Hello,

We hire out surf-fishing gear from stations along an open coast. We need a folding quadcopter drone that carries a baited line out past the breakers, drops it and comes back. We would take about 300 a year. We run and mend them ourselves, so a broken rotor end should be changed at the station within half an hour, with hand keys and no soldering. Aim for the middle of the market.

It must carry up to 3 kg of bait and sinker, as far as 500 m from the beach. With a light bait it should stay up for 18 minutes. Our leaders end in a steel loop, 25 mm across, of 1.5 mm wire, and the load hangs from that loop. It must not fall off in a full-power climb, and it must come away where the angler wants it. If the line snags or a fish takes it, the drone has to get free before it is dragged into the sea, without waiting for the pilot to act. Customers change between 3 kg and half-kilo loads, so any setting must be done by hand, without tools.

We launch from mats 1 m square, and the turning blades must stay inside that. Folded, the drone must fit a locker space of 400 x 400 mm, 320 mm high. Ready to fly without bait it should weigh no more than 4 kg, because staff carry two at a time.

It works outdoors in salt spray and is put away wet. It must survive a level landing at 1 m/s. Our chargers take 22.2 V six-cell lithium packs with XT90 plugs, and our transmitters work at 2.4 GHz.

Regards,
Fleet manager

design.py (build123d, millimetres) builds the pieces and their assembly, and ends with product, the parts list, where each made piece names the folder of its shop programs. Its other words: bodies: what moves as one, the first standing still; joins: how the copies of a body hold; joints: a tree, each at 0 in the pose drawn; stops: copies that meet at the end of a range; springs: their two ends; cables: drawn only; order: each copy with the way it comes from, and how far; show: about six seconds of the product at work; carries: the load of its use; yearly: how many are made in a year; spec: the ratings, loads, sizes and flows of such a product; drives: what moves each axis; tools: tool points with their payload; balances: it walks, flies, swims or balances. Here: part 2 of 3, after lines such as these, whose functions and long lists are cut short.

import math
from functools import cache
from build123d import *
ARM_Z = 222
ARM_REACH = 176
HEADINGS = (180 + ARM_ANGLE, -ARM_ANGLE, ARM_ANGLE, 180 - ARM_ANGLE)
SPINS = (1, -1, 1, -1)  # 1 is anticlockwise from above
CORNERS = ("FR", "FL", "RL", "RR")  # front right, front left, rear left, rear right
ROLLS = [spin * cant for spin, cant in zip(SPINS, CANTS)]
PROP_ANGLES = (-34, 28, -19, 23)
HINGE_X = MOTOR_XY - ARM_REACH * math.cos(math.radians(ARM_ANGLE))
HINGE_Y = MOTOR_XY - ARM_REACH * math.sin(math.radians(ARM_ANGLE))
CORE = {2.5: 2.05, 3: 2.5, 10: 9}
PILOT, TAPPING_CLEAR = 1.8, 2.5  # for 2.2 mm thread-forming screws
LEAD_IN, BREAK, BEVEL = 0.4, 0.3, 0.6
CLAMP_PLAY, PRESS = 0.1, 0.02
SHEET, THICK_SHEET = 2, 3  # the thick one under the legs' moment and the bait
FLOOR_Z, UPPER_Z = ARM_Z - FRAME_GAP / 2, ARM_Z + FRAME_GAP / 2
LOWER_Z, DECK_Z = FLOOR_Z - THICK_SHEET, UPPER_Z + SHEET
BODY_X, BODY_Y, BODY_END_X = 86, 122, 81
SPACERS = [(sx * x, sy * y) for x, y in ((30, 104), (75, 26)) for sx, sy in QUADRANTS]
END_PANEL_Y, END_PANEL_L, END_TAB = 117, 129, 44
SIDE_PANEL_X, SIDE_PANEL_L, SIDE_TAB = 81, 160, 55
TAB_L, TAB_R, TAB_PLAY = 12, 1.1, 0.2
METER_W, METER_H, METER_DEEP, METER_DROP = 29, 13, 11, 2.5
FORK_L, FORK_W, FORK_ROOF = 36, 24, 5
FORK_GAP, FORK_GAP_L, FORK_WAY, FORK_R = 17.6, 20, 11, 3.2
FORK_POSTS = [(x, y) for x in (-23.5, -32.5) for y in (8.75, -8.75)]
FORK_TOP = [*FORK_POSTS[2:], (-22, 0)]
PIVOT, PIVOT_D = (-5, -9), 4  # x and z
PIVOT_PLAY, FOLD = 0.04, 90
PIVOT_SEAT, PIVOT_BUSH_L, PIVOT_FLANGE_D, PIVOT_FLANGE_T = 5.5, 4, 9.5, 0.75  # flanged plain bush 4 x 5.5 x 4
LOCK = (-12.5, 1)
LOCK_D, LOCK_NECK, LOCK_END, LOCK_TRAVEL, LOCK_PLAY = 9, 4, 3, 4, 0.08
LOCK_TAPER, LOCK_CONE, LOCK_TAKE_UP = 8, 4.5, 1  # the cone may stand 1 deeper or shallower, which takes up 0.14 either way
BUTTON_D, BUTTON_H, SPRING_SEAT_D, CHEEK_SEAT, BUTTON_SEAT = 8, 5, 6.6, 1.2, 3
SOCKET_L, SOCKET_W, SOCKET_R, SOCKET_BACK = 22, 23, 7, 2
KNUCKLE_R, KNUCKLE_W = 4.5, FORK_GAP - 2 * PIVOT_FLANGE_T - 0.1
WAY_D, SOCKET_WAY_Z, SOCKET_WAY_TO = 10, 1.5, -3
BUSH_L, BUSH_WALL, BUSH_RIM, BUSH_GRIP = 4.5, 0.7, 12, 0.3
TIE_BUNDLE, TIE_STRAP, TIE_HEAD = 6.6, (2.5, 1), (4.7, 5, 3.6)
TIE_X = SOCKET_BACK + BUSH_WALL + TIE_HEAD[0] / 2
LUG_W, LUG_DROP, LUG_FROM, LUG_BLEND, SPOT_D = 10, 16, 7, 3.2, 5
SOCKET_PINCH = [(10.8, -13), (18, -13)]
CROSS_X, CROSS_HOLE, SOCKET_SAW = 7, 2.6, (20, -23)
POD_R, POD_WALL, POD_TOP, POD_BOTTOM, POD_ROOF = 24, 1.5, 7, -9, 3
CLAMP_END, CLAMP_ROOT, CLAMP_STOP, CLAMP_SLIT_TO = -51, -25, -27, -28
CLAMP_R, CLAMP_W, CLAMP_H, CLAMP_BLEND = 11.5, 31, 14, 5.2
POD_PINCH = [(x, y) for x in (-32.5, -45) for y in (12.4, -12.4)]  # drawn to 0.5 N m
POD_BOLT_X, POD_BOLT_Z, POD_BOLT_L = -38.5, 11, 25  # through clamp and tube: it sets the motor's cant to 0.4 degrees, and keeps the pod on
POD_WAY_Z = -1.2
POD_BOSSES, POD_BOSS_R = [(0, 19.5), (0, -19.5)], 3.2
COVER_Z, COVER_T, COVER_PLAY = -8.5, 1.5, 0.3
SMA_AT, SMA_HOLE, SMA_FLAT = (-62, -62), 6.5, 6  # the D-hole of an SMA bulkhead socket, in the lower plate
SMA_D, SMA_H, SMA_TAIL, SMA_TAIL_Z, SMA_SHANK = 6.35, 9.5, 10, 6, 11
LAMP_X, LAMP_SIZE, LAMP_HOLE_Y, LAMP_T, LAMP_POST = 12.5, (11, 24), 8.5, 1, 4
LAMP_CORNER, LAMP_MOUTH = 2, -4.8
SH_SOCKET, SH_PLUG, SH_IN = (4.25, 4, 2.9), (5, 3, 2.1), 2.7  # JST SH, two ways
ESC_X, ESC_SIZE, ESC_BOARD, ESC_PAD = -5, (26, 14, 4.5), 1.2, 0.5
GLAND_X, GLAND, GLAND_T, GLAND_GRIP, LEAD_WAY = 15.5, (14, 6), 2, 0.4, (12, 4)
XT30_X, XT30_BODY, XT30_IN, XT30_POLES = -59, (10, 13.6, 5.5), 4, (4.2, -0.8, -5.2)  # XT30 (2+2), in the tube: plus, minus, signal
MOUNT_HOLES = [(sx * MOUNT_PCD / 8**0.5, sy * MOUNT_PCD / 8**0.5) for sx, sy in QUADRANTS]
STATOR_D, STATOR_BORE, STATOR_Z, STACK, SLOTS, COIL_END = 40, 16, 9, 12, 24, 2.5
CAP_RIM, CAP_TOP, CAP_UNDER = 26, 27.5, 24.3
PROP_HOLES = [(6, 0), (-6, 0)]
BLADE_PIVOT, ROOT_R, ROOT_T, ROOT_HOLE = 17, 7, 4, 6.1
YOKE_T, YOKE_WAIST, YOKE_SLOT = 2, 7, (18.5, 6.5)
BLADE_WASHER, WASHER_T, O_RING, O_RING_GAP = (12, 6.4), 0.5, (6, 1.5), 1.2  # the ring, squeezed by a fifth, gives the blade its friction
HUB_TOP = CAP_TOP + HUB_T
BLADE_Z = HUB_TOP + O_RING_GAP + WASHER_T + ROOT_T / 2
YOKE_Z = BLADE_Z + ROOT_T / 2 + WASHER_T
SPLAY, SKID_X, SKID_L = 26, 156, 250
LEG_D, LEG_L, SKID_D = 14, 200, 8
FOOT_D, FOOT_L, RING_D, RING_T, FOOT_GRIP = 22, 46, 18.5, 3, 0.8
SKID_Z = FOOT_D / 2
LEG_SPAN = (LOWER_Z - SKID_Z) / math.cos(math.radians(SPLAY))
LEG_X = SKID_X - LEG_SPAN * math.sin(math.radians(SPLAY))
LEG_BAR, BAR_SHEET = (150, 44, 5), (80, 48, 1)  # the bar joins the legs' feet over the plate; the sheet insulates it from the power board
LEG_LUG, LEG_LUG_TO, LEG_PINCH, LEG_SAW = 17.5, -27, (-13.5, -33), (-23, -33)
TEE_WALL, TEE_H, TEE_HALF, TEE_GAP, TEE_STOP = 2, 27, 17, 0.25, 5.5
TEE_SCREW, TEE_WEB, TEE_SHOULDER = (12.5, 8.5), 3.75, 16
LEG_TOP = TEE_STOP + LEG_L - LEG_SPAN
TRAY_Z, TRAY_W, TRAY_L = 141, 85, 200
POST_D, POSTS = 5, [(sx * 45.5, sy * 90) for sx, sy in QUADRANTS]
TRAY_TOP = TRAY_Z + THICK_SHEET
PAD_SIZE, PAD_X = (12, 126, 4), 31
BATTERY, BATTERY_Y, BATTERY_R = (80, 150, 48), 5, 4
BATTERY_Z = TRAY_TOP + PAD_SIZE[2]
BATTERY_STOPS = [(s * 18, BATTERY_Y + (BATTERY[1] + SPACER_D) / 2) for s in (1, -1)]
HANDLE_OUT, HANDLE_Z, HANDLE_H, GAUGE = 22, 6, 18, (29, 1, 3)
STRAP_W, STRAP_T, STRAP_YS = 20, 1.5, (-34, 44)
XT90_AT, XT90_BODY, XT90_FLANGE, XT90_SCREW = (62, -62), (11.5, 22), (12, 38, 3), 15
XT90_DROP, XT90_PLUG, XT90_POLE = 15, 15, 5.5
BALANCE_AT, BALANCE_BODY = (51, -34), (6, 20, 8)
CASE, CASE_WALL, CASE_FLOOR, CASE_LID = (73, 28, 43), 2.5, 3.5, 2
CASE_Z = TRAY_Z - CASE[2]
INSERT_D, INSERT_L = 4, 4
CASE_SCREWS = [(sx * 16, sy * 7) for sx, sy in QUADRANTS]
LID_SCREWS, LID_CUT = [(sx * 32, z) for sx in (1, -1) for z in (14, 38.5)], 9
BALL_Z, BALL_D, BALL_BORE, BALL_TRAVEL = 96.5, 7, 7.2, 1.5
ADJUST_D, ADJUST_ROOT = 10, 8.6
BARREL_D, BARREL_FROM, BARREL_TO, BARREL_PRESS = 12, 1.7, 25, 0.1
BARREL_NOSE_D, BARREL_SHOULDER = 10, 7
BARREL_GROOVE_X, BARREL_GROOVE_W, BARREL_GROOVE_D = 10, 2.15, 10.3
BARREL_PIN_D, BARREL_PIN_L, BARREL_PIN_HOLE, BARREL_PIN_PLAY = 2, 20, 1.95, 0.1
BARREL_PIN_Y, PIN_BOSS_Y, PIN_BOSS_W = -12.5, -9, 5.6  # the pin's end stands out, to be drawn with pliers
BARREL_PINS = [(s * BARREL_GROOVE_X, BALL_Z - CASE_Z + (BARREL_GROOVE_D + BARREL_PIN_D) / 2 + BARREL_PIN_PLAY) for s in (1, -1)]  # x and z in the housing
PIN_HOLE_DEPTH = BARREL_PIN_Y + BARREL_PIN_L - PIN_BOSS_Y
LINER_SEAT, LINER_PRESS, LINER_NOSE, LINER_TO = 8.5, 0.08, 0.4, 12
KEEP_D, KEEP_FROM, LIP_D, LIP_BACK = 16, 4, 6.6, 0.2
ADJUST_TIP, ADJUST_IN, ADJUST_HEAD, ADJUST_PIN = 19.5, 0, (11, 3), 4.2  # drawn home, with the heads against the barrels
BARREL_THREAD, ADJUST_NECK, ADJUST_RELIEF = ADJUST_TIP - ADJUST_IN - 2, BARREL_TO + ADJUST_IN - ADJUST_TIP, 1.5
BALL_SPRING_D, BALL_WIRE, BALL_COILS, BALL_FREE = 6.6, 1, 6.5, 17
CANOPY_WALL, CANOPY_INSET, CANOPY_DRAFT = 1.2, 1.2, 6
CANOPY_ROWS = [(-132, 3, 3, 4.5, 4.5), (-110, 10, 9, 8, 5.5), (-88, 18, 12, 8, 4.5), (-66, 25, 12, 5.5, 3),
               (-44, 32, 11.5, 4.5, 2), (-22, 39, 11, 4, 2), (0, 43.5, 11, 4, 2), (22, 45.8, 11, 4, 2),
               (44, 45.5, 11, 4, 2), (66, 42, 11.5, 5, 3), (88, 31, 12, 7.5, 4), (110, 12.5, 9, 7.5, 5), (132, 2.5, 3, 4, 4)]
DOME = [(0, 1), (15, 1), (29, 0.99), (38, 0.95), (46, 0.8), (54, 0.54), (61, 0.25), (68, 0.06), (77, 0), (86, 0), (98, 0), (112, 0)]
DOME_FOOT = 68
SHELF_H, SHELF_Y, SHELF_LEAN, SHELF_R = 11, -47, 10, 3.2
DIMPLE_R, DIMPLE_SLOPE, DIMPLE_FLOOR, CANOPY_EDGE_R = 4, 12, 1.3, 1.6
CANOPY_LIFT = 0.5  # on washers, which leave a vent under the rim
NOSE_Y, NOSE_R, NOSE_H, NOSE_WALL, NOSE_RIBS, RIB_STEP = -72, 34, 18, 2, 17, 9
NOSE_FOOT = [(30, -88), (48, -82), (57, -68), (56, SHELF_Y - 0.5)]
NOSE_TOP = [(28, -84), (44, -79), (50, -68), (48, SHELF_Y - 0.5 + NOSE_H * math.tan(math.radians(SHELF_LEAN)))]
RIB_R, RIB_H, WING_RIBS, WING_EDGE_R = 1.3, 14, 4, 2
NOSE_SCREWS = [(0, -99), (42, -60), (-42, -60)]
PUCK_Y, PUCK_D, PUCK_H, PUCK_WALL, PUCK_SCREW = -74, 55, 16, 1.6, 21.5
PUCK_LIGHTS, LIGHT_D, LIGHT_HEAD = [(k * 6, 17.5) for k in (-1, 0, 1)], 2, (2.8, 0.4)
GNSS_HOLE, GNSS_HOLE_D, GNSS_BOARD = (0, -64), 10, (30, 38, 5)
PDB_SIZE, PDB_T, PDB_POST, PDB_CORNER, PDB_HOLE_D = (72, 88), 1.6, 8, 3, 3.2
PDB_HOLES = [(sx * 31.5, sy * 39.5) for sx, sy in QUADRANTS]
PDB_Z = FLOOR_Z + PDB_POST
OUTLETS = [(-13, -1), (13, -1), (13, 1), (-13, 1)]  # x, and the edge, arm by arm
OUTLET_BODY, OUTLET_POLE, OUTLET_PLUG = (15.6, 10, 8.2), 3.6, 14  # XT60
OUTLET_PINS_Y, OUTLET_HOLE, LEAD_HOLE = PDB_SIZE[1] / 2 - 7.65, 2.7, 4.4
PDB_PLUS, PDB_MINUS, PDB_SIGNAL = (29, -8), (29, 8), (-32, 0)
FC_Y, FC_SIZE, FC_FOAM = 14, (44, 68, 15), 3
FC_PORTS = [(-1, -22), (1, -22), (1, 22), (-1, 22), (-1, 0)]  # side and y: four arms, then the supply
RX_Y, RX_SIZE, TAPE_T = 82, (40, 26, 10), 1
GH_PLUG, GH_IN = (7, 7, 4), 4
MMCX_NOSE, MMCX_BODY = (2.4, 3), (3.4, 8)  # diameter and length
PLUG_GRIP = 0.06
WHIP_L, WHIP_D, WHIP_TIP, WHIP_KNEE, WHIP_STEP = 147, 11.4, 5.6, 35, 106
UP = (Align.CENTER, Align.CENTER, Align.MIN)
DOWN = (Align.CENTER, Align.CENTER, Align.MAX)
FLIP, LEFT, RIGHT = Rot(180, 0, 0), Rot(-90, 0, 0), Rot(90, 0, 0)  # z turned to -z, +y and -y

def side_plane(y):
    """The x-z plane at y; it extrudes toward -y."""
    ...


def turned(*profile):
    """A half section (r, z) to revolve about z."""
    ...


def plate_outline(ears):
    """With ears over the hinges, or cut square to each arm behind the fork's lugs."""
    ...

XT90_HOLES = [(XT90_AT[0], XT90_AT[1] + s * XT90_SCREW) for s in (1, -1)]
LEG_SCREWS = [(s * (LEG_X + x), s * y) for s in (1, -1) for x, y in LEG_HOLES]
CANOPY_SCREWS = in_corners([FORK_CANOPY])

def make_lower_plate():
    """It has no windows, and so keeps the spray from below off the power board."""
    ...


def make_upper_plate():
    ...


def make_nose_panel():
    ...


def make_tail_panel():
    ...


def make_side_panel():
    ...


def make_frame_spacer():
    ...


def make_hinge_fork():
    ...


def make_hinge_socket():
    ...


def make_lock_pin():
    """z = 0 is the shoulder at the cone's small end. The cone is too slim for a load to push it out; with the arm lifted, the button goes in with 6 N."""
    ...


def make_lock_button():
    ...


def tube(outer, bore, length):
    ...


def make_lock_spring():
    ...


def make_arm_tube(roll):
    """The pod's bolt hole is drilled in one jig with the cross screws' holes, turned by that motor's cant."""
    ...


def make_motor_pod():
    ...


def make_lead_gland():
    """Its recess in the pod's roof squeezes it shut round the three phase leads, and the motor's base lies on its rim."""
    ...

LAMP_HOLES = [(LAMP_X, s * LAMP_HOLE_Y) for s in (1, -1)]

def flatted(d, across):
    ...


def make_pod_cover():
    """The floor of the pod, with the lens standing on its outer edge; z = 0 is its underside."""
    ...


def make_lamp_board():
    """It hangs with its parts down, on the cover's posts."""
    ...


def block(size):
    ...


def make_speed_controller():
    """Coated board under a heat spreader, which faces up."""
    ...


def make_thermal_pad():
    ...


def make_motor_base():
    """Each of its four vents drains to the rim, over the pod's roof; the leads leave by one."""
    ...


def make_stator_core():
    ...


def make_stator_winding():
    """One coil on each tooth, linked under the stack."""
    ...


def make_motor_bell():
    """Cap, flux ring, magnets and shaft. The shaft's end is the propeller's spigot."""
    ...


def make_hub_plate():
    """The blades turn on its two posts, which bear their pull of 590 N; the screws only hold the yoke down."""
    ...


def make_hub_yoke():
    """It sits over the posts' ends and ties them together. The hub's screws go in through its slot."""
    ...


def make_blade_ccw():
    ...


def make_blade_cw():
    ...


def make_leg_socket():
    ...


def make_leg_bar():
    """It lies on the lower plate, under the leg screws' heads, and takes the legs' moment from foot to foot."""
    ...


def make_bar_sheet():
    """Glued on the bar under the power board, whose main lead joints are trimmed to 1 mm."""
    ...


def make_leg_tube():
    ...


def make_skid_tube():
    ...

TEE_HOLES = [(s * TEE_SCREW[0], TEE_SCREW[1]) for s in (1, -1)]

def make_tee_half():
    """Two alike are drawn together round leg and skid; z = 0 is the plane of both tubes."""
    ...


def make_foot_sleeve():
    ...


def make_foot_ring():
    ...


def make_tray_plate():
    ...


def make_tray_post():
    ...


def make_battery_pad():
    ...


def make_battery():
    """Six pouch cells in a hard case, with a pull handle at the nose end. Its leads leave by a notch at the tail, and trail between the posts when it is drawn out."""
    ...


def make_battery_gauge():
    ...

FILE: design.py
def make_battery_strap():
    """Hook-and-loop strap round pack and tray, with its buckle on one side."""
    height = BATTERY_Z + BATTERY[2] - TRAY_Z
    with BuildPart() as strap:
        with BuildSketch(side_plane(STRAP_W / 2)):
            with Locations((0, height / 2)):
                RectangleRounded(BATTERY[0] + 2 * STRAP_T, height + 2 * STRAP_T, STRAP_T + 1)
            with Locations((-BATTERY[0] / 2 - 5, 2)):
                RectangleRounded(9, 6, 2.5)
            with Locations((0, height / 2)):
                Rectangle(BATTERY[0], height, mode=Mode.SUBTRACT)
        extrude(amount=STRAP_W)
    return strap.part


# ======== Line release
def make_release_housing():
    """Open at the nose side; z = 0 is the underside of the box. Two keeps under it hold the barrels."""
    width, depth, height = CASE
    axis = BALL_Z - CASE_Z
    with BuildPart() as case:
        Box(*CASE, align=UP)
        fillet(case.edges().filter_by(Axis.Y).group_by(Axis.Z)[0], 1.5)
        with BuildSketch(side_plane(depth / 2 - CASE_WALL)):
            with Locations((0, CASE_FLOOR)):
                RectangleRounded(width - 2 * CASE_WALL, height - CASE_WALL - CASE_FLOOR, 2, align=(Align.CENTER, Align.MIN))
            with Locations(*[(x + math.copysign(2, x), z) for x, z in LID_SCREWS]):
                SlotCenterToCenter(4, 6, mode=Mode.SUBTRACT)
        extrude(amount=depth, mode=Mode.SUBTRACT)
        with Locations(*[(x, y, height) for x, y in CASE_SCREWS]):
            Cylinder(4.2, 7.5, align=DOWN)
            Hole(INSERT_D / 2, 7.5)
        with Locations(side_plane(-depth / 2)), Locations(*LID_SCREWS):
            Hole(PILOT / 2, 8)
        with BuildSketch(Plane.YZ):
            with Locations((0, axis)):
                Circle(KEEP_D / 2)
            split(bisect_by=Plane.ZX)
        extrude(amount=width / 2 - CASE_WALL, both=True)
        with Locations(Plane.YZ), Locations((0, axis)):
            Hole(BARREL_D / 2 + 0.3)
        with BuildSketch(side_plane(depth / 2)), Locations(*BARREL_PINS):
            Circle(PIN_BOSS_W / 2)
            Rectangle(PIN_BOSS_W, PIN_BOSS_W / 2, align=(Align.CENTER, Align.MAX))
        extrude(amount=depth / 2 - PIN_BOSS_Y)
        for side in (1, -1):
            with BuildSketch(Plane.YZ.offset(side * KEEP_FROM)), Locations((0, axis)):
                Circle(KEEP_D / 2)
                Rectangle(KEEP_D, -axis, align=(Align.CENTER, Align.MIN))
                Circle(BARREL_NOSE_D / 2 + 0.2, mode=Mode.SUBTRACT)
            extrude(amount=side * (BARREL_TO - KEEP_FROM))
            with Locations(Pos(side * BARREL_TO, 0, axis) * Rot(0, side * 90, 0)):
                CounterSinkHole(BARREL_D / 2, BARREL_D / 2 + LEAD_IN, BARREL_TO - BARREL_SHOULDER, 90)
        with Locations(side_plane(PIN_BOSS_Y)), Locations(*BARREL_PINS):
            CounterSinkHole(BARREL_PIN_HOLE / 2, BARREL_PIN_HOLE / 2 + BREAK, PIN_HOLE_DEPTH, 90)
        Box(2 * KEEP_FROM, KEEP_D + 2, KEEP_D, mode=Mode.SUBTRACT)  # room for the loop, and the drain
    return case.part


def make_release_cover():
    width, height = CASE[0], CASE[2]
    with BuildPart() as lid:
        with BuildSketch() as face:
            Rectangle(width, height, align=(Align.CENTER, Align.MIN))
            chamfer(face.vertices().group_by(Axis.Y)[0], LID_CUT)
        extrude(amount=CASE_LID)
        with Locations(*LID_SCREWS):
            Hole(TAPPING_CLEAR / 2)
    return lid.part


LIP_Z = BALL_D / 2 - math.sqrt((BALL_D / 2) ** 2 - (LIP_D / 2) ** 2) - LIP_BACK
BARREL_R = (BARREL_D + BARREL_PRESS) / 2
BARREL_NOSE = [(LIP_D / 2 + BREAK, BARREL_FROM), (BARREL_NOSE_D / 2, BARREL_FROM + (BARREL_NOSE_D - LIP_D) / 2 - BREAK), (BARREL_NOSE_D / 2, BARREL_SHOULDER),
               (BARREL_R - BREAK, BARREL_SHOULDER), (BARREL_R, BARREL_SHOULDER + BREAK)]
BARREL_SEAT = [(CORE[ADJUST_D] / 2, LINER_TO + 1), (LINER_SEAT / 2, LINER_TO), (LINER_SEAT / 2, LIP_Z + (LINER_SEAT - LIP_D) / 2), (LIP_D / 2, LIP_Z)]
LINER_R = (LINER_SEAT + LINER_PRESS) / 2
LINER_FROM = LIP_Z + LINER_R - LINER_NOSE - LIP_D / 2
PIN_L, ADJUST_TOP = ADJUST_TIP - BALL_D - BALL_TRAVEL, ADJUST_NECK + ADJUST_HEAD[1]


def make_release_barrel():
    """z runs outward from where the balls touch. The lip keeps the ball in, and stands back so that the balls always meet.
    The nose slopes away at 45 degrees, clear of a loop that is pulled to one side; the outside is knurled."""
    with BuildPart() as barrel:
        revolve(turned((LIP_D / 2, BARREL_FROM), *BARREL_NOSE, (BARREL_R, BARREL_TO), (ADJUST_D / 2, BARREL_TO), (ADJUST_D / 2, BARREL_THREAD),
                       (CORE[ADJUST_D] / 2, BARREL_THREAD), *BARREL_SEAT), Axis.Z)
        with BuildSketch(Plane.XZ), Locations((BARREL_GROOVE_D / 2, BARREL_GROOVE_X)):
            Rectangle(BARREL_R, BARREL_GROOVE_W, align=(Align.MIN, Align.CENTER))
        revolve(axis=Axis.Z, mode=Mode.SUBTRACT)
    return barrel.part


def make_release_liner():
    """Pressed into the barrel up to the lip's cone, which closes its bore to 0.1 over the ball. The loop wedges the ball against it, dry or salted."""
    with BuildPart() as liner:
        revolve(turned((BALL_BORE / 2, LINER_FROM), (LINER_R - LINER_NOSE, LINER_FROM), (LINER_R, LINER_FROM + LINER_NOSE), (LINER_R, LINER_TO),
                       (BALL_BORE / 2, LINER_TO)), Axis.Z)
    return liner.part


def make_release_adjuster():
    """z = 0 is the spring's seat; the pin guides the spring and stops the ball. The head is knurled. The thread bears 40 N at most, 0.7 MPa."""
    pin, r, root, head = ADJUST_PIN / 2, ADJUST_D / 2, ADJUST_ROOT / 2, ADJUST_HEAD[0] / 2
    with BuildPart() as screw:
        revolve(turned((0, -PIN_L), (pin - BREAK, -PIN_L), (pin, BREAK - PIN_L), (pin, 0), (r - BEVEL, 0), (r, BEVEL), (r, ADJUST_NECK - ADJUST_RELIEF),
                       (root, ADJUST_NECK - ADJUST_RELIEF), (root, ADJUST_NECK), (head, ADJUST_NECK), (head, ADJUST_TOP), (0, ADJUST_TOP)), Axis.Z)
    return screw.part


def make_release_spring():
    return tube(BALL_SPRING_D, BALL_SPRING_D - 2 * BALL_WIRE, BALL_FITTED)


BALL_SEAT = BALL_D / 2 + math.sqrt((BALL_D / 2) ** 2 - (BALL_SPRING_D / 2 - BALL_WIRE) ** 2)
BALL_FITTED = ADJUST_TIP - BALL_SEAT


# ======== Canopy
def canopy_height(row, k):
    _, crown, foot, edge, tip = CANOPY_ROWS[row]
    x, share = DOME[k]
    if x <= BODY_X:
        shoulder = foot + (edge - foot) * max(0, x - DOME_FOOT) / (BODY_X - DOME_FOOT)
    else:
        shoulder = edge + (tip - edge) * (x - BODY_X) / (DOME[-1][0] - BODY_X)
    return shoulder + (crown - foot) * share


def canopy_section(row, wall, skirt):
    """The crown across the body, lowered by a wall's thickness measured square to it."""
    near = lambda i, items: (max(i - 1, 0), min(i + 1, len(items) - 1))
    half = []
    for k, (x, _) in enumerate(DOME):
        (a, b), (c, d) = near(k, DOME), near(row, CANOPY_ROWS)
        across = (canopy_height(row, b) - canopy_height(row, a)) / (DOME[b][0] - DOME[a][0])
        along = (canopy_height(d, k) - canopy_height(c, k)) / (CANOPY_ROWS[d][0] - CANOPY_ROWS[c][0])
        half.append((x, canopy_height(row, k) - wall * math.hypot(1, across, along)))
    points = [(-x, z) for x, z in half[:0:-1]] + half
    y = CANOPY_ROWS[row][0]
    crown = Edge.make_spline([Vector(x, y, z) for x, z in points], parameters=[x for x, _ in points])
    rim = [(points[-1][0], y, points[-1][1]), (points[-1][0], y, -skirt - 2), (points[0][0], y, -skirt - 2), (points[0][0], y, points[0][1])]
    return Face(Wire([crown, *Wire.make_polygon(rim, close=False).edges()]))


@cache
def canopy_body(wall, skirt=0):
    """The canopy as a solid; with a wall, the room under it, which runs on down by the skirt."""
    lean, spread = math.tan(math.radians(SHELF_LEAN)), math.tan(math.radians(CANOPY_DRAFT))
    with BuildPart() as body:
        with BuildSketch(Plane.XY.offset(-skirt)):
            add(plate_outline(ears=True))
            offset(amount=skirt * spread - CANOPY_INSET - wall)
        extrude(amount=skirt + 12, taper=CANOPY_DRAFT)
        with Locations((0, 0, 11)):
            Box(2 * DOME_FOOT + 16, 2 * BODY_Y - 12, 50, align=UP)
        loft([canopy_section(row, wall, skirt) for row in range(len(CANOPY_ROWS))], mode=Mode.INTERSECT)
        with BuildSketch(Plane.YZ):
            floor, back = SHELF_H - wall, SHELF_Y + wall
            Polygon((-140, floor), (back, floor), (back + 40 * lean, floor + 40), (-140, floor + 40), align=None)
        extrude(amount=BODY_X, both=True, mode=Mode.SUBTRACT)
        fillet([e for e in body.edges() if e.center().Z > 2 * SHELF_H and abs(e.center().Y - SHELF_Y) < 8], SHELF_R - wall)
        with Locations(*[(x, y, 0 if wall else DIMPLE_FLOOR) for x, y in CANOPY_SCREWS]):
            radius = DIMPLE_R + 0.65 * wall
            Cone(radius, radius + 12 * math.tan(math.radians(DIMPLE_SLOPE)), 12, align=UP, mode=Mode.SUBTRACT)
        if not wall:
            crown = body.faces().filter_by(GeomType.BSPLINE).sort_by(SortBy.AREA)[-1]
            fillet([e for e in crown.edges() if abs(e.center().X) > BODY_X - 8 or abs(e.center().Y) > BODY_Y - 8], CANOPY_EDGE_R)
    return body.part


CANOPY_HOLES = [(CANOPY_SCREWS, 4), (NOSE_SCREWS, TAPPING_CLEAR), ([GNSS_HOLE], GNSS_HOLE_D)]


def make_canopy():
    with BuildPart() as canopy:
        add(canopy_body(0))
        add(canopy_body(CANOPY_WALL, 1), mode=Mode.SUBTRACT)
        for points, d in CANOPY_HOLES:
            with Locations(*points):
                Hole(d / 2)
    return canopy.part


PUCK_SCREWS = [(s * PUCK_SCREW, PUCK_Y) for s in (1, -1)]


def nose_body(wall):
    """A drum under the puck, with a wing on each side that runs back to the dome."""
    rear = lambda points: [(x - wall, y + (wall if k < 2 else -wall * (k == 3))) for k, (x, y) in enumerate(points)]
    with BuildPart() as body:
        for points, z in ((NOSE_FOOT, 0), (NOSE_TOP, NOSE_H)):
            with BuildSketch(Plane.XY.offset(z)):
                Polygon(*rear(points), *[(-x, y) for x, y in rear(points)[::-1]], align=None)
        loft(ruled=True)
        if not wall:
            fillet(body.edges().group_by(Axis.Z)[-1].filter_by(lambda e: abs(e.center().X) > NOSE_R), WING_EDGE_R)
        with BuildSketch():
            with Locations((0, NOSE_Y)):
                Circle(NOSE_R - wall)
            split(bisect_by=Plane.XZ.offset(-NOSE_Y - 10))
        extrude(amount=NOSE_H)
        split(bisect_by=Plane.XY.offset(NOSE_H - wall), keep=Keep.BOTTOM)
    return body.part


def make_nose_base():
    with BuildPart() as nose:
        add(nose_body(0))
        with BuildSketch(), Locations((0, NOSE_Y)):
            with PolarLocations(NOSE_R, NOSE_RIBS, 270 - RIB_STEP * (NOSE_RIBS - 1) / 2, RIB_STEP * NOSE_RIBS):
                Circle(RIB_R)
        extrude(amount=RIB_H)
        for side in (1, -1):
            foot, top = (Edge.make_line(*[(side * x, y, z) for x, y in points[:2]]) for points, z in ((NOSE_FOOT, 0), (NOSE_TOP, NOSE_H)))
            for share in [(k + 1) / (WING_RIBS + 0.5) for k in range(WING_RIBS)]:
                with BuildSketch(), Locations(foot @ share):
                    Circle(RIB_R)
                extrude(amount=RIB_H, dir=(top @ share - foot @ share).normalized())
        add(nose_body(NOSE_WALL), mode=Mode.SUBTRACT)
        with Locations(*NOSE_SCREWS):
            Cylinder(2.8, NOSE_H - 1, align=UP)
            Hole(PILOT / 2, 8)
        with BuildSketch(Plane.XY.offset(NOSE_H)), Locations((0, PUCK_Y)):
            Circle(PUCK_D / 2 - PUCK_WALL - 0.3)
            Circle(PUCK_D / 2 - PUCK_WALL - 1.6, mode=Mode.SUBTRACT)
            Rectangle(PUCK_D, 12, mode=Mode.SUBTRACT)
        extrude(amount=1.5)
        with Locations(*PUCK_SCREWS):
            Hole(TAPPING_CLEAR / 2)
        with Locations(GNSS_HOLE):
            Hole(GNSS_HOLE_D / 2)
    return nose.part


def make_puck_cap():
    with BuildPart() as puck:
        Cylinder(PUCK_D / 2, PUCK_H, align=UP)
        fillet(puck.edges().sort_by(Axis.Z)[-1], 1.2)
        Hole(PUCK_D / 2 - PUCK_WALL, PUCK_H - PUCK_WALL)
        with BuildSketch(), Locations((PUCK_SCREW + 1.2, 0), (-PUCK_SCREW - 1.2, 0)):
            SlotCenterToCenter(2.4, 5.4)
        extrude(amount=PUCK_H - 1)
        with Locations((PUCK_SCREW, 0), (-PUCK_SCREW, 0)):
            Hole(PILOT / 2, 8)
        with Locations(*PUCK_LIGHTS):
            Hole((LIGHT_D + TAB_PLAY) / 2)
    return puck.part


def make_light_pipe():
    """Over one of the satellite receiver's three lamps, set in clear sealant that keeps the spray out; z = 0 is the underside of its head."""
    with BuildPart() as pipe:
        Cylinder(LIGHT_D / 2, PUCK_H - TAPE_T - GNSS_BOARD[2] - 2, align=DOWN)
        Cylinder(LIGHT_HEAD[0] / 2, LIGHT_HEAD[1], align=UP)
    return pipe.part


# ======== Boards, units and plugs
def make_gnss_module():
    with BuildPart() as module:
        Box(*GNSS_BOARD, align=UP)
        with Locations((0, 0, GNSS_BOARD[2])):
            Box(25, 25, 4, align=UP)
    return module.part


def make_gnss_tape():
    with BuildPart() as tape:
        with Locations((0, -5, 0)):
            Box(GNSS_BOARD[0] - 4, 18, TAPE_T, align=UP)
    return tape.part


def make_power_board():
    with BuildPart() as board:
        with BuildSketch():
            RectangleRounded(*PDB_SIZE, PDB_CORNER)
        extrude(amount=PDB_T)
        with Locations(*PDB_HOLES):
            Hole(PDB_HOLE_D / 2)
        with Locations(PDB_PLUS, PDB_MINUS):
            Hole(LEAD_HOLE / 2)
        with Locations(*[(x + s * OUTLET_POLE, edge * OUTLET_PINS_Y) for x, edge in OUTLETS for s in (1, -1)]):
            Hole(OUTLET_HOLE / 2)
    return board.part


FC_SOCKETS = [Pos(s * FC_SIZE[0] / 2, y, FC_SIZE[2] / 2) * Rot(0, 0, 90 - s * 90) for s, y in FC_PORTS] + [
    Pos(0, s * FC_SIZE[1] / 2, FC_SIZE[2] / 2) * Rot(0, 0, s * 90) for s in (-1, 1)]
RX_SOCKET = Pos(0, -RX_SIZE[1] / 2, RX_SIZE[2] / 2) * Rot(0, 0, -90)
RX_AERIAL = Pos(-RX_SIZE[0] / 2, 0, RX_SIZE[2] / 2) * Rot(0, -90, 0)


def cased_unit(size, sockets):
    with BuildPart() as unit:
        Box(*size, align=UP)
        fillet(unit.edges().filter_by(Axis.Z), 3)
        chamfer(unit.edges().group_by(Axis.Z)[-1], 1)
        with Locations(*sockets):
            Box(2 * GH_IN, GH_PLUG[1] - PLUG_GRIP, GH_PLUG[2], mode=Mode.SUBTRACT)
    return unit.part


def make_flight_controller():
    return cased_unit(FC_SIZE, FC_SOCKETS)


def make_receiver():
    with BuildPart() as receiver:
        add(cased_unit(RX_SIZE, [RX_SOCKET]))
        with Locations(RX_AERIAL):
            Hole(MMCX_NOSE[0] / 2 - PRESS, MMCX_NOSE[1])
    return receiver.part


def make_coax_plug():
    """MMCX, on the aerial's coax."""
    with BuildPart() as plug:
        Cylinder(MMCX_NOSE[0] / 2, MMCX_NOSE[1], align=DOWN)
        Cylinder(MMCX_BODY[0] / 2, MMCX_BODY[1], align=UP)
    return plug.part


def make_damping_pad():
    return block((FC_SIZE[0] - 6, FC_SIZE[1] - 6, FC_FOAM))


def make_receiver_tape():
    return block((RX_SIZE[0] - 6, RX_SIZE[1] - 6, TAPE_T))


def make_signal_plug():
    with BuildPart() as plug:
        with Locations((GH_PLUG[0] / 2 - GH_IN, 0, 0)):
            Box(*GH_PLUG)
    return plug.part


def make_cell_meter():
    """z = 0 is the face of the panel."""
    with BuildPart() as meter:
        with BuildSketch():
            RectangleRounded(METER_W, METER_H, TAB_R)
        extrude(amount=-METER_DEEP)
        with BuildSketch():
            RectangleRounded(METER_W + 3, METER_H + 3, 1.5)
        extrude(amount=2.5)
        with Locations((0, 0, 2.5)):
            Box(METER_W - 4, METER_H - 5, 1.2, mode=Mode.SUBTRACT)
    return meter.part


def keyed_outline(width, thick):
    """An XT plug's section: two corners of one end are cut off, so that it goes in one way."""
    with BuildSketch() as outline:
        Rectangle(thick, width)
        chamfer(outline.vertices().group_by(Axis.Y)[-1], thick / 4)
    return outline.sketch


def make_battery_socket():
    """XT90, for a panel; z = 0 is the underside of its flange. Glue-lined shrink sleeves cover its two solder cups."""
    with BuildPart() as socket:
        with BuildSketch():
            RectangleRounded(*XT90_BODY, TAB_R)
        extrude(amount=-XT90_DROP - THICK_SHEET)
        with BuildSketch():
            RectangleRounded(*XT90_FLANGE[:2], 3)
        extrude(amount=XT90_FLANGE[2])
        with Locations((0, XT90_POLE, 0), (0, -XT90_POLE, 0)):
            Cylinder(2.6, 7, align=UP)
        with Locations((0, XT90_SCREW), (0, -XT90_SCREW)):
            Hole(3 / 2)
        extrude(Plane.XY.offset(-XT90_DROP - THICK_SHEET) * keyed_outline(XT90_BODY[1] - 3, XT90_BODY[0] - 3), 10, mode=Mode.SUBTRACT)
    return socket.part


def make_battery_plug():
    with BuildPart() as plug:
        extrude(keyed_outline(XT90_BODY[1] - 3 + PLUG_GRIP, XT90_BODY[0] - 3), 10)
        extrude(keyed_outline(XT90_BODY[1], XT90_BODY[0]), -XT90_PLUG, taper=5)
    return plug.part


def make_balance_socket():
    """JST XH, 7 ways; z = 0 is the underside of its rim."""
    with BuildPart() as socket:
        with BuildSketch():
            RectangleRounded(*BALANCE_BODY[:2], TAB_R)
        extrude(amount=-BALANCE_BODY[2])
        Box(BALANCE_BODY[0] + 3, BALANCE_BODY[1] + 3, 2, align=UP)
        with Locations((0, 0, -BALANCE_BODY[2])):
            Box(BALANCE_BODY[0] - 2, BALANCE_BODY[1] - 2, 5, align=UP, mode=Mode.SUBTRACT)
    return socket.part


def make_balance_plug():
    return block((BALANCE_BODY[0] - 2, BALANCE_BODY[1] - 2 + PLUG_GRIP, 8))


def make_arm_socket():
    """XT60, lying on the board; its nose points to +y from the board's edge."""
    width, length, height = OUTLET_BODY
    with BuildPart() as socket:
        Box(width, length, height, align=(Align.CENTER, Align.MAX, Align.MIN))
        extrude(Plane((0, 0, height / 2), x_dir=(0, 0, 1), z_dir=(0, 1, 0)) * keyed_outline(width - 2, height - 2), 7)
    return socket.part


def make_arm_plug():
    width, _, height = OUTLET_BODY
    mouth = Plane((0, 0, height / 2), x_dir=(0, 0, 1), z_dir=(0, 1, 0))
    with BuildPart() as plug:
        extrude(mouth * keyed_outline(width, height), OUTLET_PLUG)
        extrude(mouth * keyed_outline(width - 2 - PLUG_GRIP, height - 2), 7, mode=Mode.SUBTRACT)
    return plug.part


def xt30_outline(inset):
    return Plane(origin=(0, 0, 0), x_dir=(0, 0, -1), z_dir=(1, 0, 0)) * keyed_outline(XT30_BODY[1] - inset, XT30_BODY[2] - inset)


def make_pod_socket():
    """On the arm's lead; x = 0 is its mouth."""
    with BuildPart() as socket:
        extrude(xt30_outline(0), -XT30_BODY[0])
        extrude(xt30_outline(1.2 + PLUG_GRIP), -XT30_IN, mode=Mode.SUBTRACT)
    return socket.part


def make_pod_plug():
    with BuildPart() as plug:
        extrude(xt30_outline(0), XT30_BODY[0])
        extrude(xt30_outline(1.2), -XT30_IN)
    return plug.part


def make_lamp_socket():
    """It lies on the board; x = 0 is its mouth."""
    with BuildPart() as socket:
        Box(*SH_SOCKET, align=(Align.MIN, Align.CENTER, Align.MIN))
        with Locations((0, 0, SH_SOCKET[2] / 2)):
            Box(2 * SH_IN, SH_PLUG[1] - PLUG_GRIP, SH_PLUG[2], mode=Mode.SUBTRACT)
    return socket.part


def make_lamp_plug():
    with BuildPart() as plug:
        with Locations((SH_IN, 0, SH_SOCKET[2] / 2)):
            Box(*SH_PLUG, align=(Align.MAX, Align.CENTER, Align.CENTER))
    return plug.part


def make_antenna_socket():
    """Right-angle SMA bulkhead socket, 1/4-36 with a flat; z = 0 is the upper face of the lower plate."""
    with BuildPart() as socket:
        with BuildSketch():
            RegularPolygon(4, 6, major_radius=False)
        extrude(amount=2)
        Box(SMA_D, SMA_D, SMA_H, align=UP)
        with Locations((0, 0, SMA_TAIL_Z)):
            Cylinder(1.6, SMA_TAIL, rotation=(0, 90, 0), align=UP)
        extrude(flatted(SMA_D, SMA_FLAT - 0.15), -SMA_SHANK)
    return socket.part


def make_antenna_nut():
    with BuildPart() as nut:
        with BuildSketch():
            RegularPolygon(4, 6, major_radius=False)
        extrude(amount=-1.5)
        Hole(SMA_D / 2)
    return nut.part


def make_whip_antenna():
    r, tip = WHIP_D / 2, WHIP_TIP / 2
    with BuildPart() as whip:
        revolve(turned((0, -6.5), (SMA_D / 2, -6.5), (SMA_D / 2, 0), (r, 0), (r, -7), (r - 0.5, -7.5), (r, -8), (r, -14), (r - 0.5, -14.5), (r, -15),
                       (r, 4 - WHIP_KNEE), (r - 1.3, 3 - WHIP_KNEE), (r - 1.3, -WHIP_KNEE), (r, -1 - WHIP_KNEE), (r, -12 - WHIP_KNEE),
                       (tip + 0.8, -WHIP_STEP), (tip + 0.3, -1 - WHIP_STEP), (tip, 1.5 - WHIP_L), (tip - 1.5, -WHIP_L), (0, -WHIP_L)), Axis.Z)
    return whip.part


# ======== Standard parts
def screw(d, length, head, key):
    """head: its half section above the shank; key: across the flats of its socket."""
    top = head[-1][1]
    with BuildPart() as part:
        revolve(turned((0, -length), (d / 2 - 0.3, -length), (d / 2, 0.3 - length), *head, (0, top)), Axis.Z)
        with BuildSketch(Plane.XY.offset(top)):
            RegularPolygon(key / 2, 6, major_radius=False)
        extrude(amount=-0.35 * d, mode=Mode.SUBTRACT)
    return part.part


@cache
def make_button_screw(d, length):
    r, k, key = {2.5: (2.35, 1.4, 1.5), 3: (2.85, 1.65, 2)}[d]
    return screw(d, length, [(d / 2, 0), (r, 0), (r, 0.2 * k), (0.78 * r, 0.7 * k), (0.45 * r, k)], key)


@cache
def make_cap_screw(d, length):
    r, key = {2.5: (2.25, 2), 3: (2.75, 2.5)}[d]
    return screw(d, length, [(d / 2, 0), (r, 0), (r, 0.9 * d), (r - 0.1 * d, d)], key)


@cache
def make_countersunk_screw(length):
    return screw(3, length, [(1.5, -1.86), (3.36, 0)], 2)


@cache
def make_tapping_screw(length):
    with BuildPart() as part:
        revolve(turned((0, -length), (0.2, -length), (1.1, 1.76 - length), (1.1, 0), (2.1, 0), (2.1, 1.05), (1.4, 1.8), (0, 1.8)), Axis.Z)
        with Locations((0, 0, 1.8)):
            Box(2.2, 0.5, 2, mode=Mode.SUBTRACT)
            Box(0.5, 2.2, 2, mode=Mode.SUBTRACT)
    return part.part


def make_lock_nut():
    with BuildPart() as nut:
        with BuildSketch():
            RegularPolygon(2.75, 6, major_radius=False, rotation=30)
        extrude(amount=2.4)
        Cylinder(2.6, 4, align=UP)
        Hole(3 / 2)
    return nut.part


def make_hinge_pin():
    with BuildPart() as pin:
        Cylinder(PIVOT_D / 2, FORK_W, align=UP)
        chamfer(pin.edges().filter_by(GeomType.CIRCLE), LEAD_IN)
    return pin.part


def make_barrel_pin():
    with BuildPart() as pin:
        Cylinder(BARREL_PIN_D / 2, BARREL_PIN_L, align=UP)
        chamfer(pin.edges().filter_by(GeomType.CIRCLE), 0.2)
    return pin.part


def make_pivot_bush():
    """z = 0 is the underside of its flange."""
    with BuildPart() as bush:
        Cylinder(PIVOT_SEAT / 2 + PRESS, PIVOT_BUSH_L - PIVOT_FLANGE_T, align=DOWN)
        chamfer(bush.edges().sort_by(Axis.Z)[0], BREAK)
        Cylinder(PIVOT_FLANGE_D / 2, PIVOT_FLANGE_T, align=UP)
        Hole((PIVOT_D + PIVOT_PLAY) / 2)
    return bush.part


def make_wire_bush():
    """z = 0 is the underside of its rim."""
    with BuildPart() as bush:
        Cylinder((WAY_D + BUSH_GRIP) / 2, BUSH_L, align=DOWN)
        Cylinder(BUSH_RIM / 2, BUSH_WALL, align=UP)
        Hole(WAY_D / 2 - BUSH_WALL)
    return bush.part


def make_cable_tie():
    """Drawn tight round an arm's wires, which run along x. It stops against the bush, so that folding doesn't pull on the pod's plug."""
    r, (width, thick) = TIE_BUNDLE / 2, TIE_STRAP
    with BuildPart() as tie:
        Cylinder(r + thick, width, rotation=(0, 90, 0))
        with Locations((0, 0, -r)):
            Box(*TIE_HEAD, align=DOWN)
        Cylinder(r + 0.01, 2 * width, rotation=(0, 90, 0), mode=Mode.SUBTRACT)
    return tie.part


def make_housing_insert():
    with BuildPart() as insert:
        Cylinder(INSERT_D / 2, INSERT_L, align=DOWN)
        Hole(3 / 2)
    return insert.part


def make_o_ring():
    with BuildPart() as ring:
        Torus(sum(O_RING) / 2, O_RING[1] / 2)
    return ring.part


def make_release_ball():
    with BuildPart() as ball:
        Sphere(BALL_D / 2)
    return ball.part


# ======== Places
ARMS = [Pos(math.copysign(HINGE_X, math.cos(math.radians(h))), math.copysign(HINGE_Y, math.sin(math.radians(h))), ARM_Z) * Rot(0, 0, h) for h in HEADINGS]
PODS = [arm * Pos(ARM_REACH, 0, 0) * Rot(roll, 0, 0) for arm, roll in zip(ARMS, ROLLS)]
TUBES = [arm * Pos(SOCKET_BACK, 0, 0) * Rot(0, 90, 0) for arm in ARMS]
MOTORS = [pod * Pos(0, 0, POD_TOP) for pod in PODS]
ROTORS = [motor * Rot(0, 0, angle - heading) for motor, angle, heading in zip(MOTORS, PROP_ANGLES, HEADINGS)]
BLADES = [rotor * Rot(0, 0, turn) * Pos(BLADE_PIVOT, 0, BLADE_Z) for rotor in ROTORS for turn in (0, 180)]
COVERS = [pod * Pos(0, 0, COVER_Z) for pod in PODS]
LAMPS = [cover * Pos(LAMP_X, 0, COVER_T + LAMP_POST + LAMP_T) * FLIP for cover in COVERS]
LAMP_PLUGS = [lamp * Pos(LAMP_MOUTH, 0, LAMP_T) for lamp in LAMPS]
ANTENNA = Pos(*SMA_AT, LOWER_Z) * Rot(0, 0, 90)
LOCKS = [arm * Pos(LOCK[0], FORK_GAP / 2, LOCK[1]) * LEFT for arm in ARMS]
LEGS = [Rot(0, 0, turn) * Pos(LEG_X, 0, LOWER_Z) * Rot(0, -SPLAY, 0) for turn in (0, 180)]
SKIDS = [Pos(s * SKID_X, 0, SKID_Z) for s in (1, -1)]
TEES = [leg * Pos(0, 0, -LEG_SPAN) * Rot(0, 0, turn) * Rot(90, 90, 0) for leg in LEGS for turn in (0, 180)]
FEET = [skid * Rot(0, 0, turn) * Pos(0, SKID_L / 2, 0) * RIGHT for skid in SKIDS for turn in (0, 180)]
BARRELS = [Pos(0, 0, BALL_Z) * Rot(0, s * 90, 0) for s in (1, -1)]
PANELS = [Rot(0, 0, turn) * Pos(0, SHEET / 2 - out, ARM_Z) * RIGHT for turn, out in ((0, END_PANEL_Y), (180, END_PANEL_Y), (90, SIDE_PANEL_X), (270, SIDE_PANEL_X))]
OUTLET_PLACES = [Pos(x, edge * PDB_SIZE[1] / 2, PDB_Z + PDB_T) * Rot(0, 0, 90 - edge * 90) for x, edge in OUTLETS]
CHEEK = (FORK_W - FORK_GAP) / 2
CANOPY_Z = DECK_Z + CANOPY_LIFT
NOSE_Z = CANOPY_Z + SHELF_H
PUCK_Z = NOSE_Z + NOSE_H
FC_PLACE, RX_PLACE = Pos(0, FC_Y, DECK_Z + FC_FOAM), Pos(0, RX_Y, DECK_Z + TAPE_T)
SIGNAL_PLUGS = [*[FC_PLACE * socket for socket in FC_SOCKETS], RX_PLACE * RX_SOCKET]
LID_PLACE = Pos(0, -CASE[1] / 2, CASE_Z) * RIGHT

if __name__ == "__main__":
    fork, socket, lock_pin, button, lock_spring = make_hinge_fork(), make_hinge_socket(), make_lock_pin(), make_lock_button(), make_lock_spring()

    hinge_pin, pivot_bush, gland = make_hinge_pin(), make_pivot_bush(), make_lead_gland()
    pod_socket, pod_plug, lamp_socket, lamp_plug = make_pod_socket(), make_pod_plug(), make_lamp_socket(), make_lamp_plug()
    pod, cover, lamp, esc, esc_pad = make_motor_pod(), make_pod_cover(), make_lamp_board(), make_speed_controller(), make_thermal_pad()
    base, core, winding, bell = make_motor_base(), make_stator_core(), make_stator_winding(), make_motor_bell()
    hub, yoke, blade_ccw, blade_cw = make_hub_plate(), make_hub_yoke(), make_blade_ccw(), make_blade_cw()
    blade_washer, o_ring, tie = tube(*BLADE_WASHER, WASHER_T), make_o_ring(), make_cable_tie()
    leg_socket, leg_tube, skid_tube, tee = make_leg_socket(), make_leg_tube(), make_skid_tube(), make_tee_half()
    sleeve, foot_ring, nut = make_foot_sleeve(), make_foot_ring(), make_lock_nut()
    spacer, post, side_panel, pad, strap = make_frame_spacer(), make_tray_post(), make_side_panel(), make_battery_pad(), make_battery_strap()
    barrel, liner, ball, ball_spring, adjuster = make_release_barrel(), make_release_liner(), make_release_ball(), make_release_spring(), make_release_adjuster()
    insert, board_post, arm_socket, arm_plug, signal_plug = make_housing_insert(), tube(6, 3, PDB_POST), make_arm_socket(), make_arm_plug(), make_signal_plug()
    m3x8, m3x6, m3x5, bush, light_pipe = *[make_button_screw(3, length) for length in (8, 6, 5)], make_wire_bush(), make_light_pipe()
    assembly = Compound(children=[
        Pos(0, 0, LOWER_Z) * make_lower_plate(),  # Lower plate-1
        Pos(0, 0, UPPER_Z) * make_upper_plate(),  # Upper plate-1
        PANELS[0] * make_nose_panel(),  # Nose panel-1
        PANELS[1] * make_tail_panel(),  # Tail panel-1
        *[place * side_panel for place in PANELS[2:]],  # Side panel
        *[Pos(x, y, FLOOR_Z) * spacer for x, y in SPACERS],  # Frame spacer
        *[Pos(x, y, LOWER_Z) * FLIP * m3x8 for x, y in SPACERS],  # Lower spacer screw
        *[Pos(x, y, DECK_Z) * m3x8 for x, y in SPACERS],  # Upper spacer screw
        *[arm * fork for arm in ARMS],  # Hinge fork
        *[arm * Pos(x, y, LOWER_Z - ARM_Z) * FLIP * m3x8 for arm in ARMS for x, y in FORK_POSTS],  # Lower fork screw
        *[arm * Pos(x, y, DECK_Z - ARM_Z) * m3x6 for arm in ARMS for x, y in FORK_TOP],  # Upper fork screw
        *[arm * socket for arm in ARMS],  # Hinge socket
        *[arm * Pos(PIVOT[0], -FORK_W / 2, PIVOT[1]) * LEFT * hinge_pin for arm in ARMS],  # Hinge pin
        *[arm * Pos(PIVOT[0], 0, PIVOT[1]) * side * Pos(0, 0, KNUCKLE_W / 2) * pivot_bush for arm in ARMS for side in (LEFT, RIGHT)],  # Pivot bush
        *[lock * Pos(0, 0, -LOCK_TAKE_UP) * lock_pin for lock in LOCKS],  # Lock pin
        *[lock * Pos(0, 0, CHEEK - CHEEK_SEAT) * lock_spring for lock in LOCKS],  # Lock spring
        *[lock * Pos(0, 0, CHEEK + LOCK_TRAVEL) * button for lock in LOCKS],  # Lock button
        *[arm * Pos(SOCKET_BACK, 0, SOCKET_WAY_Z) * Rot(0, 90, 0) * bush for arm in ARMS],  # Hinge bush
        *[arm * Pos(TIE_X, 0, SOCKET_WAY_Z) * tie for arm in ARMS],  # Cable tie
        TUBES[0] * make_arm_tube(ROLLS[0]),  # Arm tube FR-1
        TUBES[1] * make_arm_tube(ROLLS[1]),  # Arm tube FL-1
        TUBES[2] * make_arm_tube(ROLLS[2]),  # Arm tube RL-1
        TUBES[3] * make_arm_tube(ROLLS[3]),  # Arm tube RR-1
        *[arm * Pos(CROSS_X, 0, 0) * side * Pos(0, 0, SOCKET_W / 2) * make_button_screw(2.5, 4) for arm in ARMS for side in (LEFT, RIGHT)],  # Cross screw
        *[arm * Pos(x, LUG_W / 2, z) * LEFT * make_cap_screw(2.5, 10) for arm in ARMS for x, z in SOCKET_PINCH],  # Socket pinch screw
        *[place * pod for place in PODS],  # Motor pod
        *[place * Pos(CLAMP_STOP, 0, POD_WAY_Z) * Rot(0, -90, 0) * bush for place in PODS],  # Pod bush
        *[place * Pos(x, y, CLAMP_H / 2) * make_cap_screw(2.5, 14) for place in PODS for x, y in POD_PINCH],  # Pod pinch screw
        *[place * Pos(POD_BOLT_X, 0, POD_BOLT_Z) * make_button_screw(2.5, POD_BOLT_L) for place in PODS],  # Pod bolt
        *[place * Pos(XT30_X, 0, 0) * pod_socket for place in PODS],  # Pod socket
        *[place * Pos(XT30_X, 0, 0) * pod_plug for place in PODS],  # Pod plug
        *[place * Pos(GLAND_X, 0, POD_TOP - GLAND_T) * gland for place in PODS],  # Lead gland
        *[place * Pos(ESC_X, 0, POD_TOP - POD_ROOF - ESC_PAD) * esc_pad for place in PODS],  # Thermal pad
        *[place * Pos(ESC_X, 0, POD_TOP - POD_ROOF - ESC_PAD - ESC_SIZE[2]) * esc for place in PODS],  # Speed controller
        *[place * cover for place in COVERS],  # Pod cover
        *[place * Pos(x, y, 0) * FLIP * make_button_screw(2.5, 6) for place in COVERS for x, y in POD_BOSSES],  # Cover screw
        *[place * lamp for place in LAMPS],  # Lamp board
        *[place * lamp_socket for place in LAMP_PLUGS],  # Lamp socket
        *[place * lamp_plug for place in LAMP_PLUGS],  # Lamp plug
        *[place * Pos(x, y, COVER_T + LAMP_POST + LAMP_T) * make_tapping_screw(6.5) for place in COVERS for x, y in LAMP_HOLES],  # Lamp screw
        ANTENNA * Pos(0, 0, THICK_SHEET) * make_antenna_socket(),  # Antenna socket-1
        ANTENNA * make_antenna_nut(),  # Antenna nut-1
        ANTENNA * Pos(0, 0, -1.5) * make_whip_antenna(),  # Whip antenna-1
        *[motor * base for motor in MOTORS],  # Motor base
        *[motor * Pos(x, y, -POD_ROOF) * FLIP * make_countersunk_screw(8) for motor in MOTORS for x, y in MOUNT_HOLES],  # Motor screw
        *[motor * Pos(0, 0, STATOR_Z) * core for motor in MOTORS],  # Motor stator
        *[motor * Pos(0, 0, STATOR_Z) * winding for motor in MOTORS],  # Motor winding
        *[rotor * bell for rotor in ROTORS],  # Motor bell
        *[rotor * Pos(0, 0, CAP_TOP) * hub for rotor in ROTORS],  # Hub plate
        *[rotor * Pos(x, y, HUB_TOP) * m3x8 for rotor in ROTORS for x, y in PROP_HOLES],  # Hub screw
        *[rotor * Pos(0, 0, YOKE_Z) * yoke for rotor in ROTORS],  # Hub yoke
        *[place * Pos(0, 0, YOKE_Z + YOKE_T - BLADE_Z) * m3x6 for place in BLADES],  # Blade screw
        *[place * Pos(0, 0, HUB_TOP + O_RING_GAP / 2 - BLADE_Z) * o_ring for place in BLADES],  # Friction ring
        *[place * Pos(0, 0, z) * blade_washer for place in BLADES for z in (-ROOT_T / 2 - WASHER_T, ROOT_T / 2)],  # Blade washer
        *[place * blade_ccw for k, place in enumerate(BLADES) if SPINS[k // 2] > 0],  # Propeller blade CCW
        *[place * blade_cw for k, place in enumerate(BLADES) if SPINS[k // 2] < 0],  # Propeller blade CW
        *[leg * leg_socket for leg in LEGS],  # Leg socket
        Pos(0, 0, FLOOR_Z) * make_leg_bar(),  # Leg bar-1
        Pos(0, 0, FLOOR_Z + LEG_BAR[2]) * make_bar_sheet(),  # Bar sheet-1
        *[Pos(x, y, FLOOR_Z + LEG_BAR[2]) * make_button_screw(3, 14) for x, y in LEG_SCREWS],  # Leg screw
        *[leg * Pos(LEG_PINCH[0], LUG_W / 2, LEG_PINCH[1]) * LEFT * make_cap_screw(3, 10) for leg in LEGS],  # Leg pinch screw
        *[leg * Pos(0, 0, LEG_TOP - LEG_L) * leg_tube for leg in LEGS],  # Leg tube
        *[place * tee for place in TEES],  # Tee half
        *[place * Pos(x, y, TEE_GAP + TEE_WEB) * make_button_screw(3, 14) for place in TEES[::2] for x, y in TEE_HOLES],  # Tee screw
        *[place * Pos(x, y, TEE_GAP + TEE_WEB) * nut for place in TEES[1::2] for x, y in TEE_HOLES],  # Tee nut
        *[skid * Pos(0, SKID_L / 2, 0) * RIGHT * skid_tube for skid in SKIDS],  # Skid tube
        *[foot * Pos(0, 0, RING_T) * sleeve for foot in FEET],  # Foot sleeve
        *[foot * Pos(0, 0, z) * foot_ring for foot in FEET for z in (0, RING_T + FOOT_L)],  # Foot ring
        *[Pos(x, y, TRAY_TOP) * post for x, y in POSTS],  # Tray post
        *[Pos(x, y, FLOOR_Z) * m3x8 for x, y in POSTS],  # Post screw
        Pos(0, 0, TRAY_Z) * make_tray_plate(),  # Tray plate-1
        *[Pos(x, y, TRAY_Z) * FLIP * m3x8 for x, y in POSTS],  # Tray screw
        *[Pos(x, y, TRAY_TOP) * spacer for x, y in BATTERY_STOPS],  # Battery stop
        *[Pos(x, y, TRAY_Z) * FLIP * m3x8 for x, y in BATTERY_STOPS],  # Battery stop screw
        *[Pos(s * PAD_X, BATTERY_Y, TRAY_TOP) * pad for s in (1, -1)],  # Battery pad
        Pos(0, BATTERY_Y, BATTERY_Z) * make_battery(),  # Battery-1
        Pos(0, BATTERY_Y - (BATTERY[1] + GAUGE[1]) / 2, BATTERY_Z + 0.2) * make_battery_gauge(),  # Battery gauge-1
        *[Pos(0, y, TRAY_Z) * strap for y in STRAP_YS],  # Battery strap
        Pos(0, 0, CASE_Z) * make_release_housing(),  # Release housing-1
        *[Pos(x, y, TRAY_Z) * insert for x, y in CASE_SCREWS],  # Housing insert
        *[Pos(x, y, TRAY_TOP) * m3x8 for x, y in CASE_SCREWS],  # Housing screw
        LID_PLACE * make_release_cover(),  # Release cover-1
        *[LID_PLACE * Pos(x, y, CASE_LID) * make_tapping_screw(6.5) for x, y in LID_SCREWS],  # Release cover screw
        *[place * barrel for place in BARRELS],  # Release barrel
        *[Pos(x, BARREL_PIN_Y, CASE_Z + z) * LEFT * make_barrel_pin() for x, z in BARREL_PINS],  # Barrel pin
        *[place * liner for place in BARRELS],  # Release liner
        *[place * Pos(0, 0, BALL_D / 2) * ball for place in BARRELS],  # Release ball
        *[place * Pos(0, 0, BALL_SEAT) * ball_spring for place in BARRELS],  # Release spring
        *[place * Pos(0, 0, ADJUST_TIP) * adjuster for place in BARRELS],  # Release adjuster
        *[Pos(x, y, DECK_Z) * tube(7, 3.2, CANOPY_LIFT) for x, y in CANOPY_SCREWS],  # Canopy washer
        Pos(0, 0, CANOPY_Z) * make_canopy(),  # Canopy-1
        *[Pos(x, y, CANOPY_Z + DIMPLE_FLOOR) * m3x8 for x, y in CANOPY_SCREWS],  # Canopy screw
        Pos(0, 0, NOSE_Z) * make_nose_base(),  # Nose base-1
        *[Pos(x, y, NOSE_Z - CANOPY_WALL) * FLIP * make_tapping_screw(6.5) for x, y in NOSE_SCREWS],  # Nose screw
        Pos(0, PUCK_Y, PUCK_Z) * make_puck_cap(),  # Puck cap-1
        *[Pos(x, PUCK_Y + y, PUCK_Z + PUCK_H) * light_pipe for x, y in PUCK_LIGHTS],  # Light pipe
        *[Pos(x, y, PUCK_Z - NOSE_WALL) * FLIP * make_tapping_screw(6.5) for x, y in PUCK_SCREWS],  # Puck screw
        Pos(0, PUCK_Y, PUCK_Z) * make_gnss_tape(),  # GNSS tape-1
        Pos(0, PUCK_Y, PUCK_Z + TAPE_T) * make_gnss_module(),  # GNSS module-1
        *[Pos(x, y, FLOOR_Z) * board_post for x, y in PDB_HOLES],  # Board spacer
        *[Pos(x, y, LOWER_Z) * FLIP * m3x6 for x, y in PDB_HOLES],  # Board spacer screw
        Pos(0, 0, PDB_Z) * make_power_board(),  # Power board-1
        *[Pos(x, y, PDB_Z + PDB_T) * m3x5 for x, y in PDB_HOLES],  # Board screw
        *[place * arm_socket for place in OUTLET_PLACES],  # Arm socket
        *[place * arm_plug for place in OUTLET_PLACES],  # Arm plug
        Pos(*XT90_AT, FLOOR_Z) * make_battery_socket(),  # Battery socket-1
        *[Pos(x, y, LOWER_Z) * FLIP * m3x6 for x, y in XT90_HOLES],  # Battery socket screw
        Pos(*XT90_AT, LOWER_Z - XT90_DROP) * make_battery_plug(),  # Battery plug-1
        Pos(*BALANCE_AT, FLOOR_Z) * make_balance_socket(),  # Balance socket-1
        Pos(*BALANCE_AT, FLOOR_Z - BALANCE_BODY[2] - 3) * make_balance_plug(),  # Balance plug-1
        PANELS[0] * Pos(0, -METER_DROP, SHEET) * make_cell_meter(),  # Cell meter-1
        Pos(0, FC_Y, DECK_Z) * make_damping_pad(),  # Damping pad-1
        FC_PLACE * make_flight_controller(),  # Flight controller-1
        Pos(0, RX_Y, DECK_Z) * make_receiver_tape(),  # Receiver tape-1
        RX_PLACE * make_receiver(),  # Receiver-1
        *[place * signal_plug for place in SIGNAL_PLUGS],  # Signal plug
        RX_PLACE * RX_AERIAL * make_coax_plug(),  # Coax plug-1
    ])


# ======== Product
def named(piece, k=0, each=1):
    """The copies of a piece that belong to arm, leg or blade k."""
    return [f"{piece}-{k * each + n + 1}" for n in range(each)]


def one(piece, k=0):
    return f"{piece}-{k + 1}"


def blade_copy(n):
    return f"Propeller blade {'CCW' if SPINS[n // 2] > 0 else 'CW'}-{n // 4 * 2 + n % 2 + 1}"


def tube_copy(k):
    return f"Arm tube {CORNERS[k]}-1"


def spot(place, x=0, y=0, z=0):
    return [round(v, 4) for v in (place * Pos(x, y, z)).position]


def way(place, x=0, y=0, z=0):
    return [round(v, 6) for v in ((place * Pos(x, y, z)).position - place.position).normalized()]


def made(name, material, finish, **more):
    return {name: {"folder": name.lower().replace(" ", "_"), "material": material, "finish": finish, **more}}


def bought(name, what, finish, material=None, grams=None, **more):
    return {name: {"bought": what, "finish": finish, **({"material": material} if material else {}), **({"grams": grams} if grams else {}), **more}}


def thread(male, d, pitch, start, end):
    return {"male": male, "d": d, "pitch": pitch, "from": start, "to": end}


def fasteners(what, finish, *names):
    return {name: {"bought": what, "finish": finish, "material": "stainless steel 316"} for name in names}


def put(copies, direction=None, travel=30, **more):
    copies = [copies] if isinstance(copies, str) else copies
    return {"put": copies, **({"from": direction, "travel": travel} if direction else {}), **more}


LAMINATE, ALUMINIUM, STAINLESS = "phenolic laminate", "aluminium 6061-T6", "stainless steel 316"
CARBON, TUBE_GREY, BLACK, RED = "#353333 plastic", "#4d4846 plastic", "#262525 anodised", "#d8243c anodised"
BRIGHT, DARK = "stainless steel", "blackened steel"
MOTOR = "brushless outrunner motor 4012, 380 KV, 25.2 V 28 A, balanced, coated against salt spray, with stainless bearings and 16 AWG leads"
PACK = "LiPo battery 6S 22.2 V 8 Ah 25C, hard case with protection, thermistor and charge gauge"
WIRE_BUSH = "flanged rubber cable bush for a 10 mm hole"
LOCKED, PATCHED = " with thread lock", " with nylon locking patch"  # the patch where the liquid would crack a cover
ZUP, ZDOWN = [0, 0, 1], [0, 0, -1]

PIECES = {
    **made("Lower plate", LAMINATE, CARBON), **made("Upper plate", LAMINATE, CARBON), **made("Tray plate", LAMINATE, CARBON),
    **made("Nose panel", LAMINATE, CARBON), **made("Tail panel", LAMINATE, CARBON), **made("Side panel", LAMINATE, CARBON),
    **{name: piece for corner in CORNERS for name, piece in made(f"Arm tube {corner}", ALUMINIUM, "#4d4846 anodised").items()},
    **bought("Leg tube", "carbon fibre tube 14 x 12 x 200, roll-wrapped, ground to h9", TUBE_GREY, "carbon fibre", 12.5),
    **bought("Skid tube", "carbon fibre tube 8 x 6 x 250, roll-wrapped, ground to h9", TUBE_GREY, "carbon fibre", 8.5),
    **made("Frame spacer", ALUMINIUM, BLACK), **made("Battery stop", ALUMINIUM, BLACK, folder="frame_spacer"), **made("Tray post", ALUMINIUM, BLACK),
    **made("Hinge fork", ALUMINIUM, BLACK), **made("Hinge socket", ALUMINIUM, BLACK),
    **made("Lock pin", STAINLESS, DARK), **made("Lock button", STAINLESS, BRIGHT), **made("Lock spring", "stainless steel 304", BRIGHT),
    **made("Motor pod", ALUMINIUM, BLACK), **made("Pod cover", "PC", "#e4e0da plastic"), **made("Lamp board", "FR4", "white"),
    **made("Lead gland", "rubber EPDM", "black rubber"),
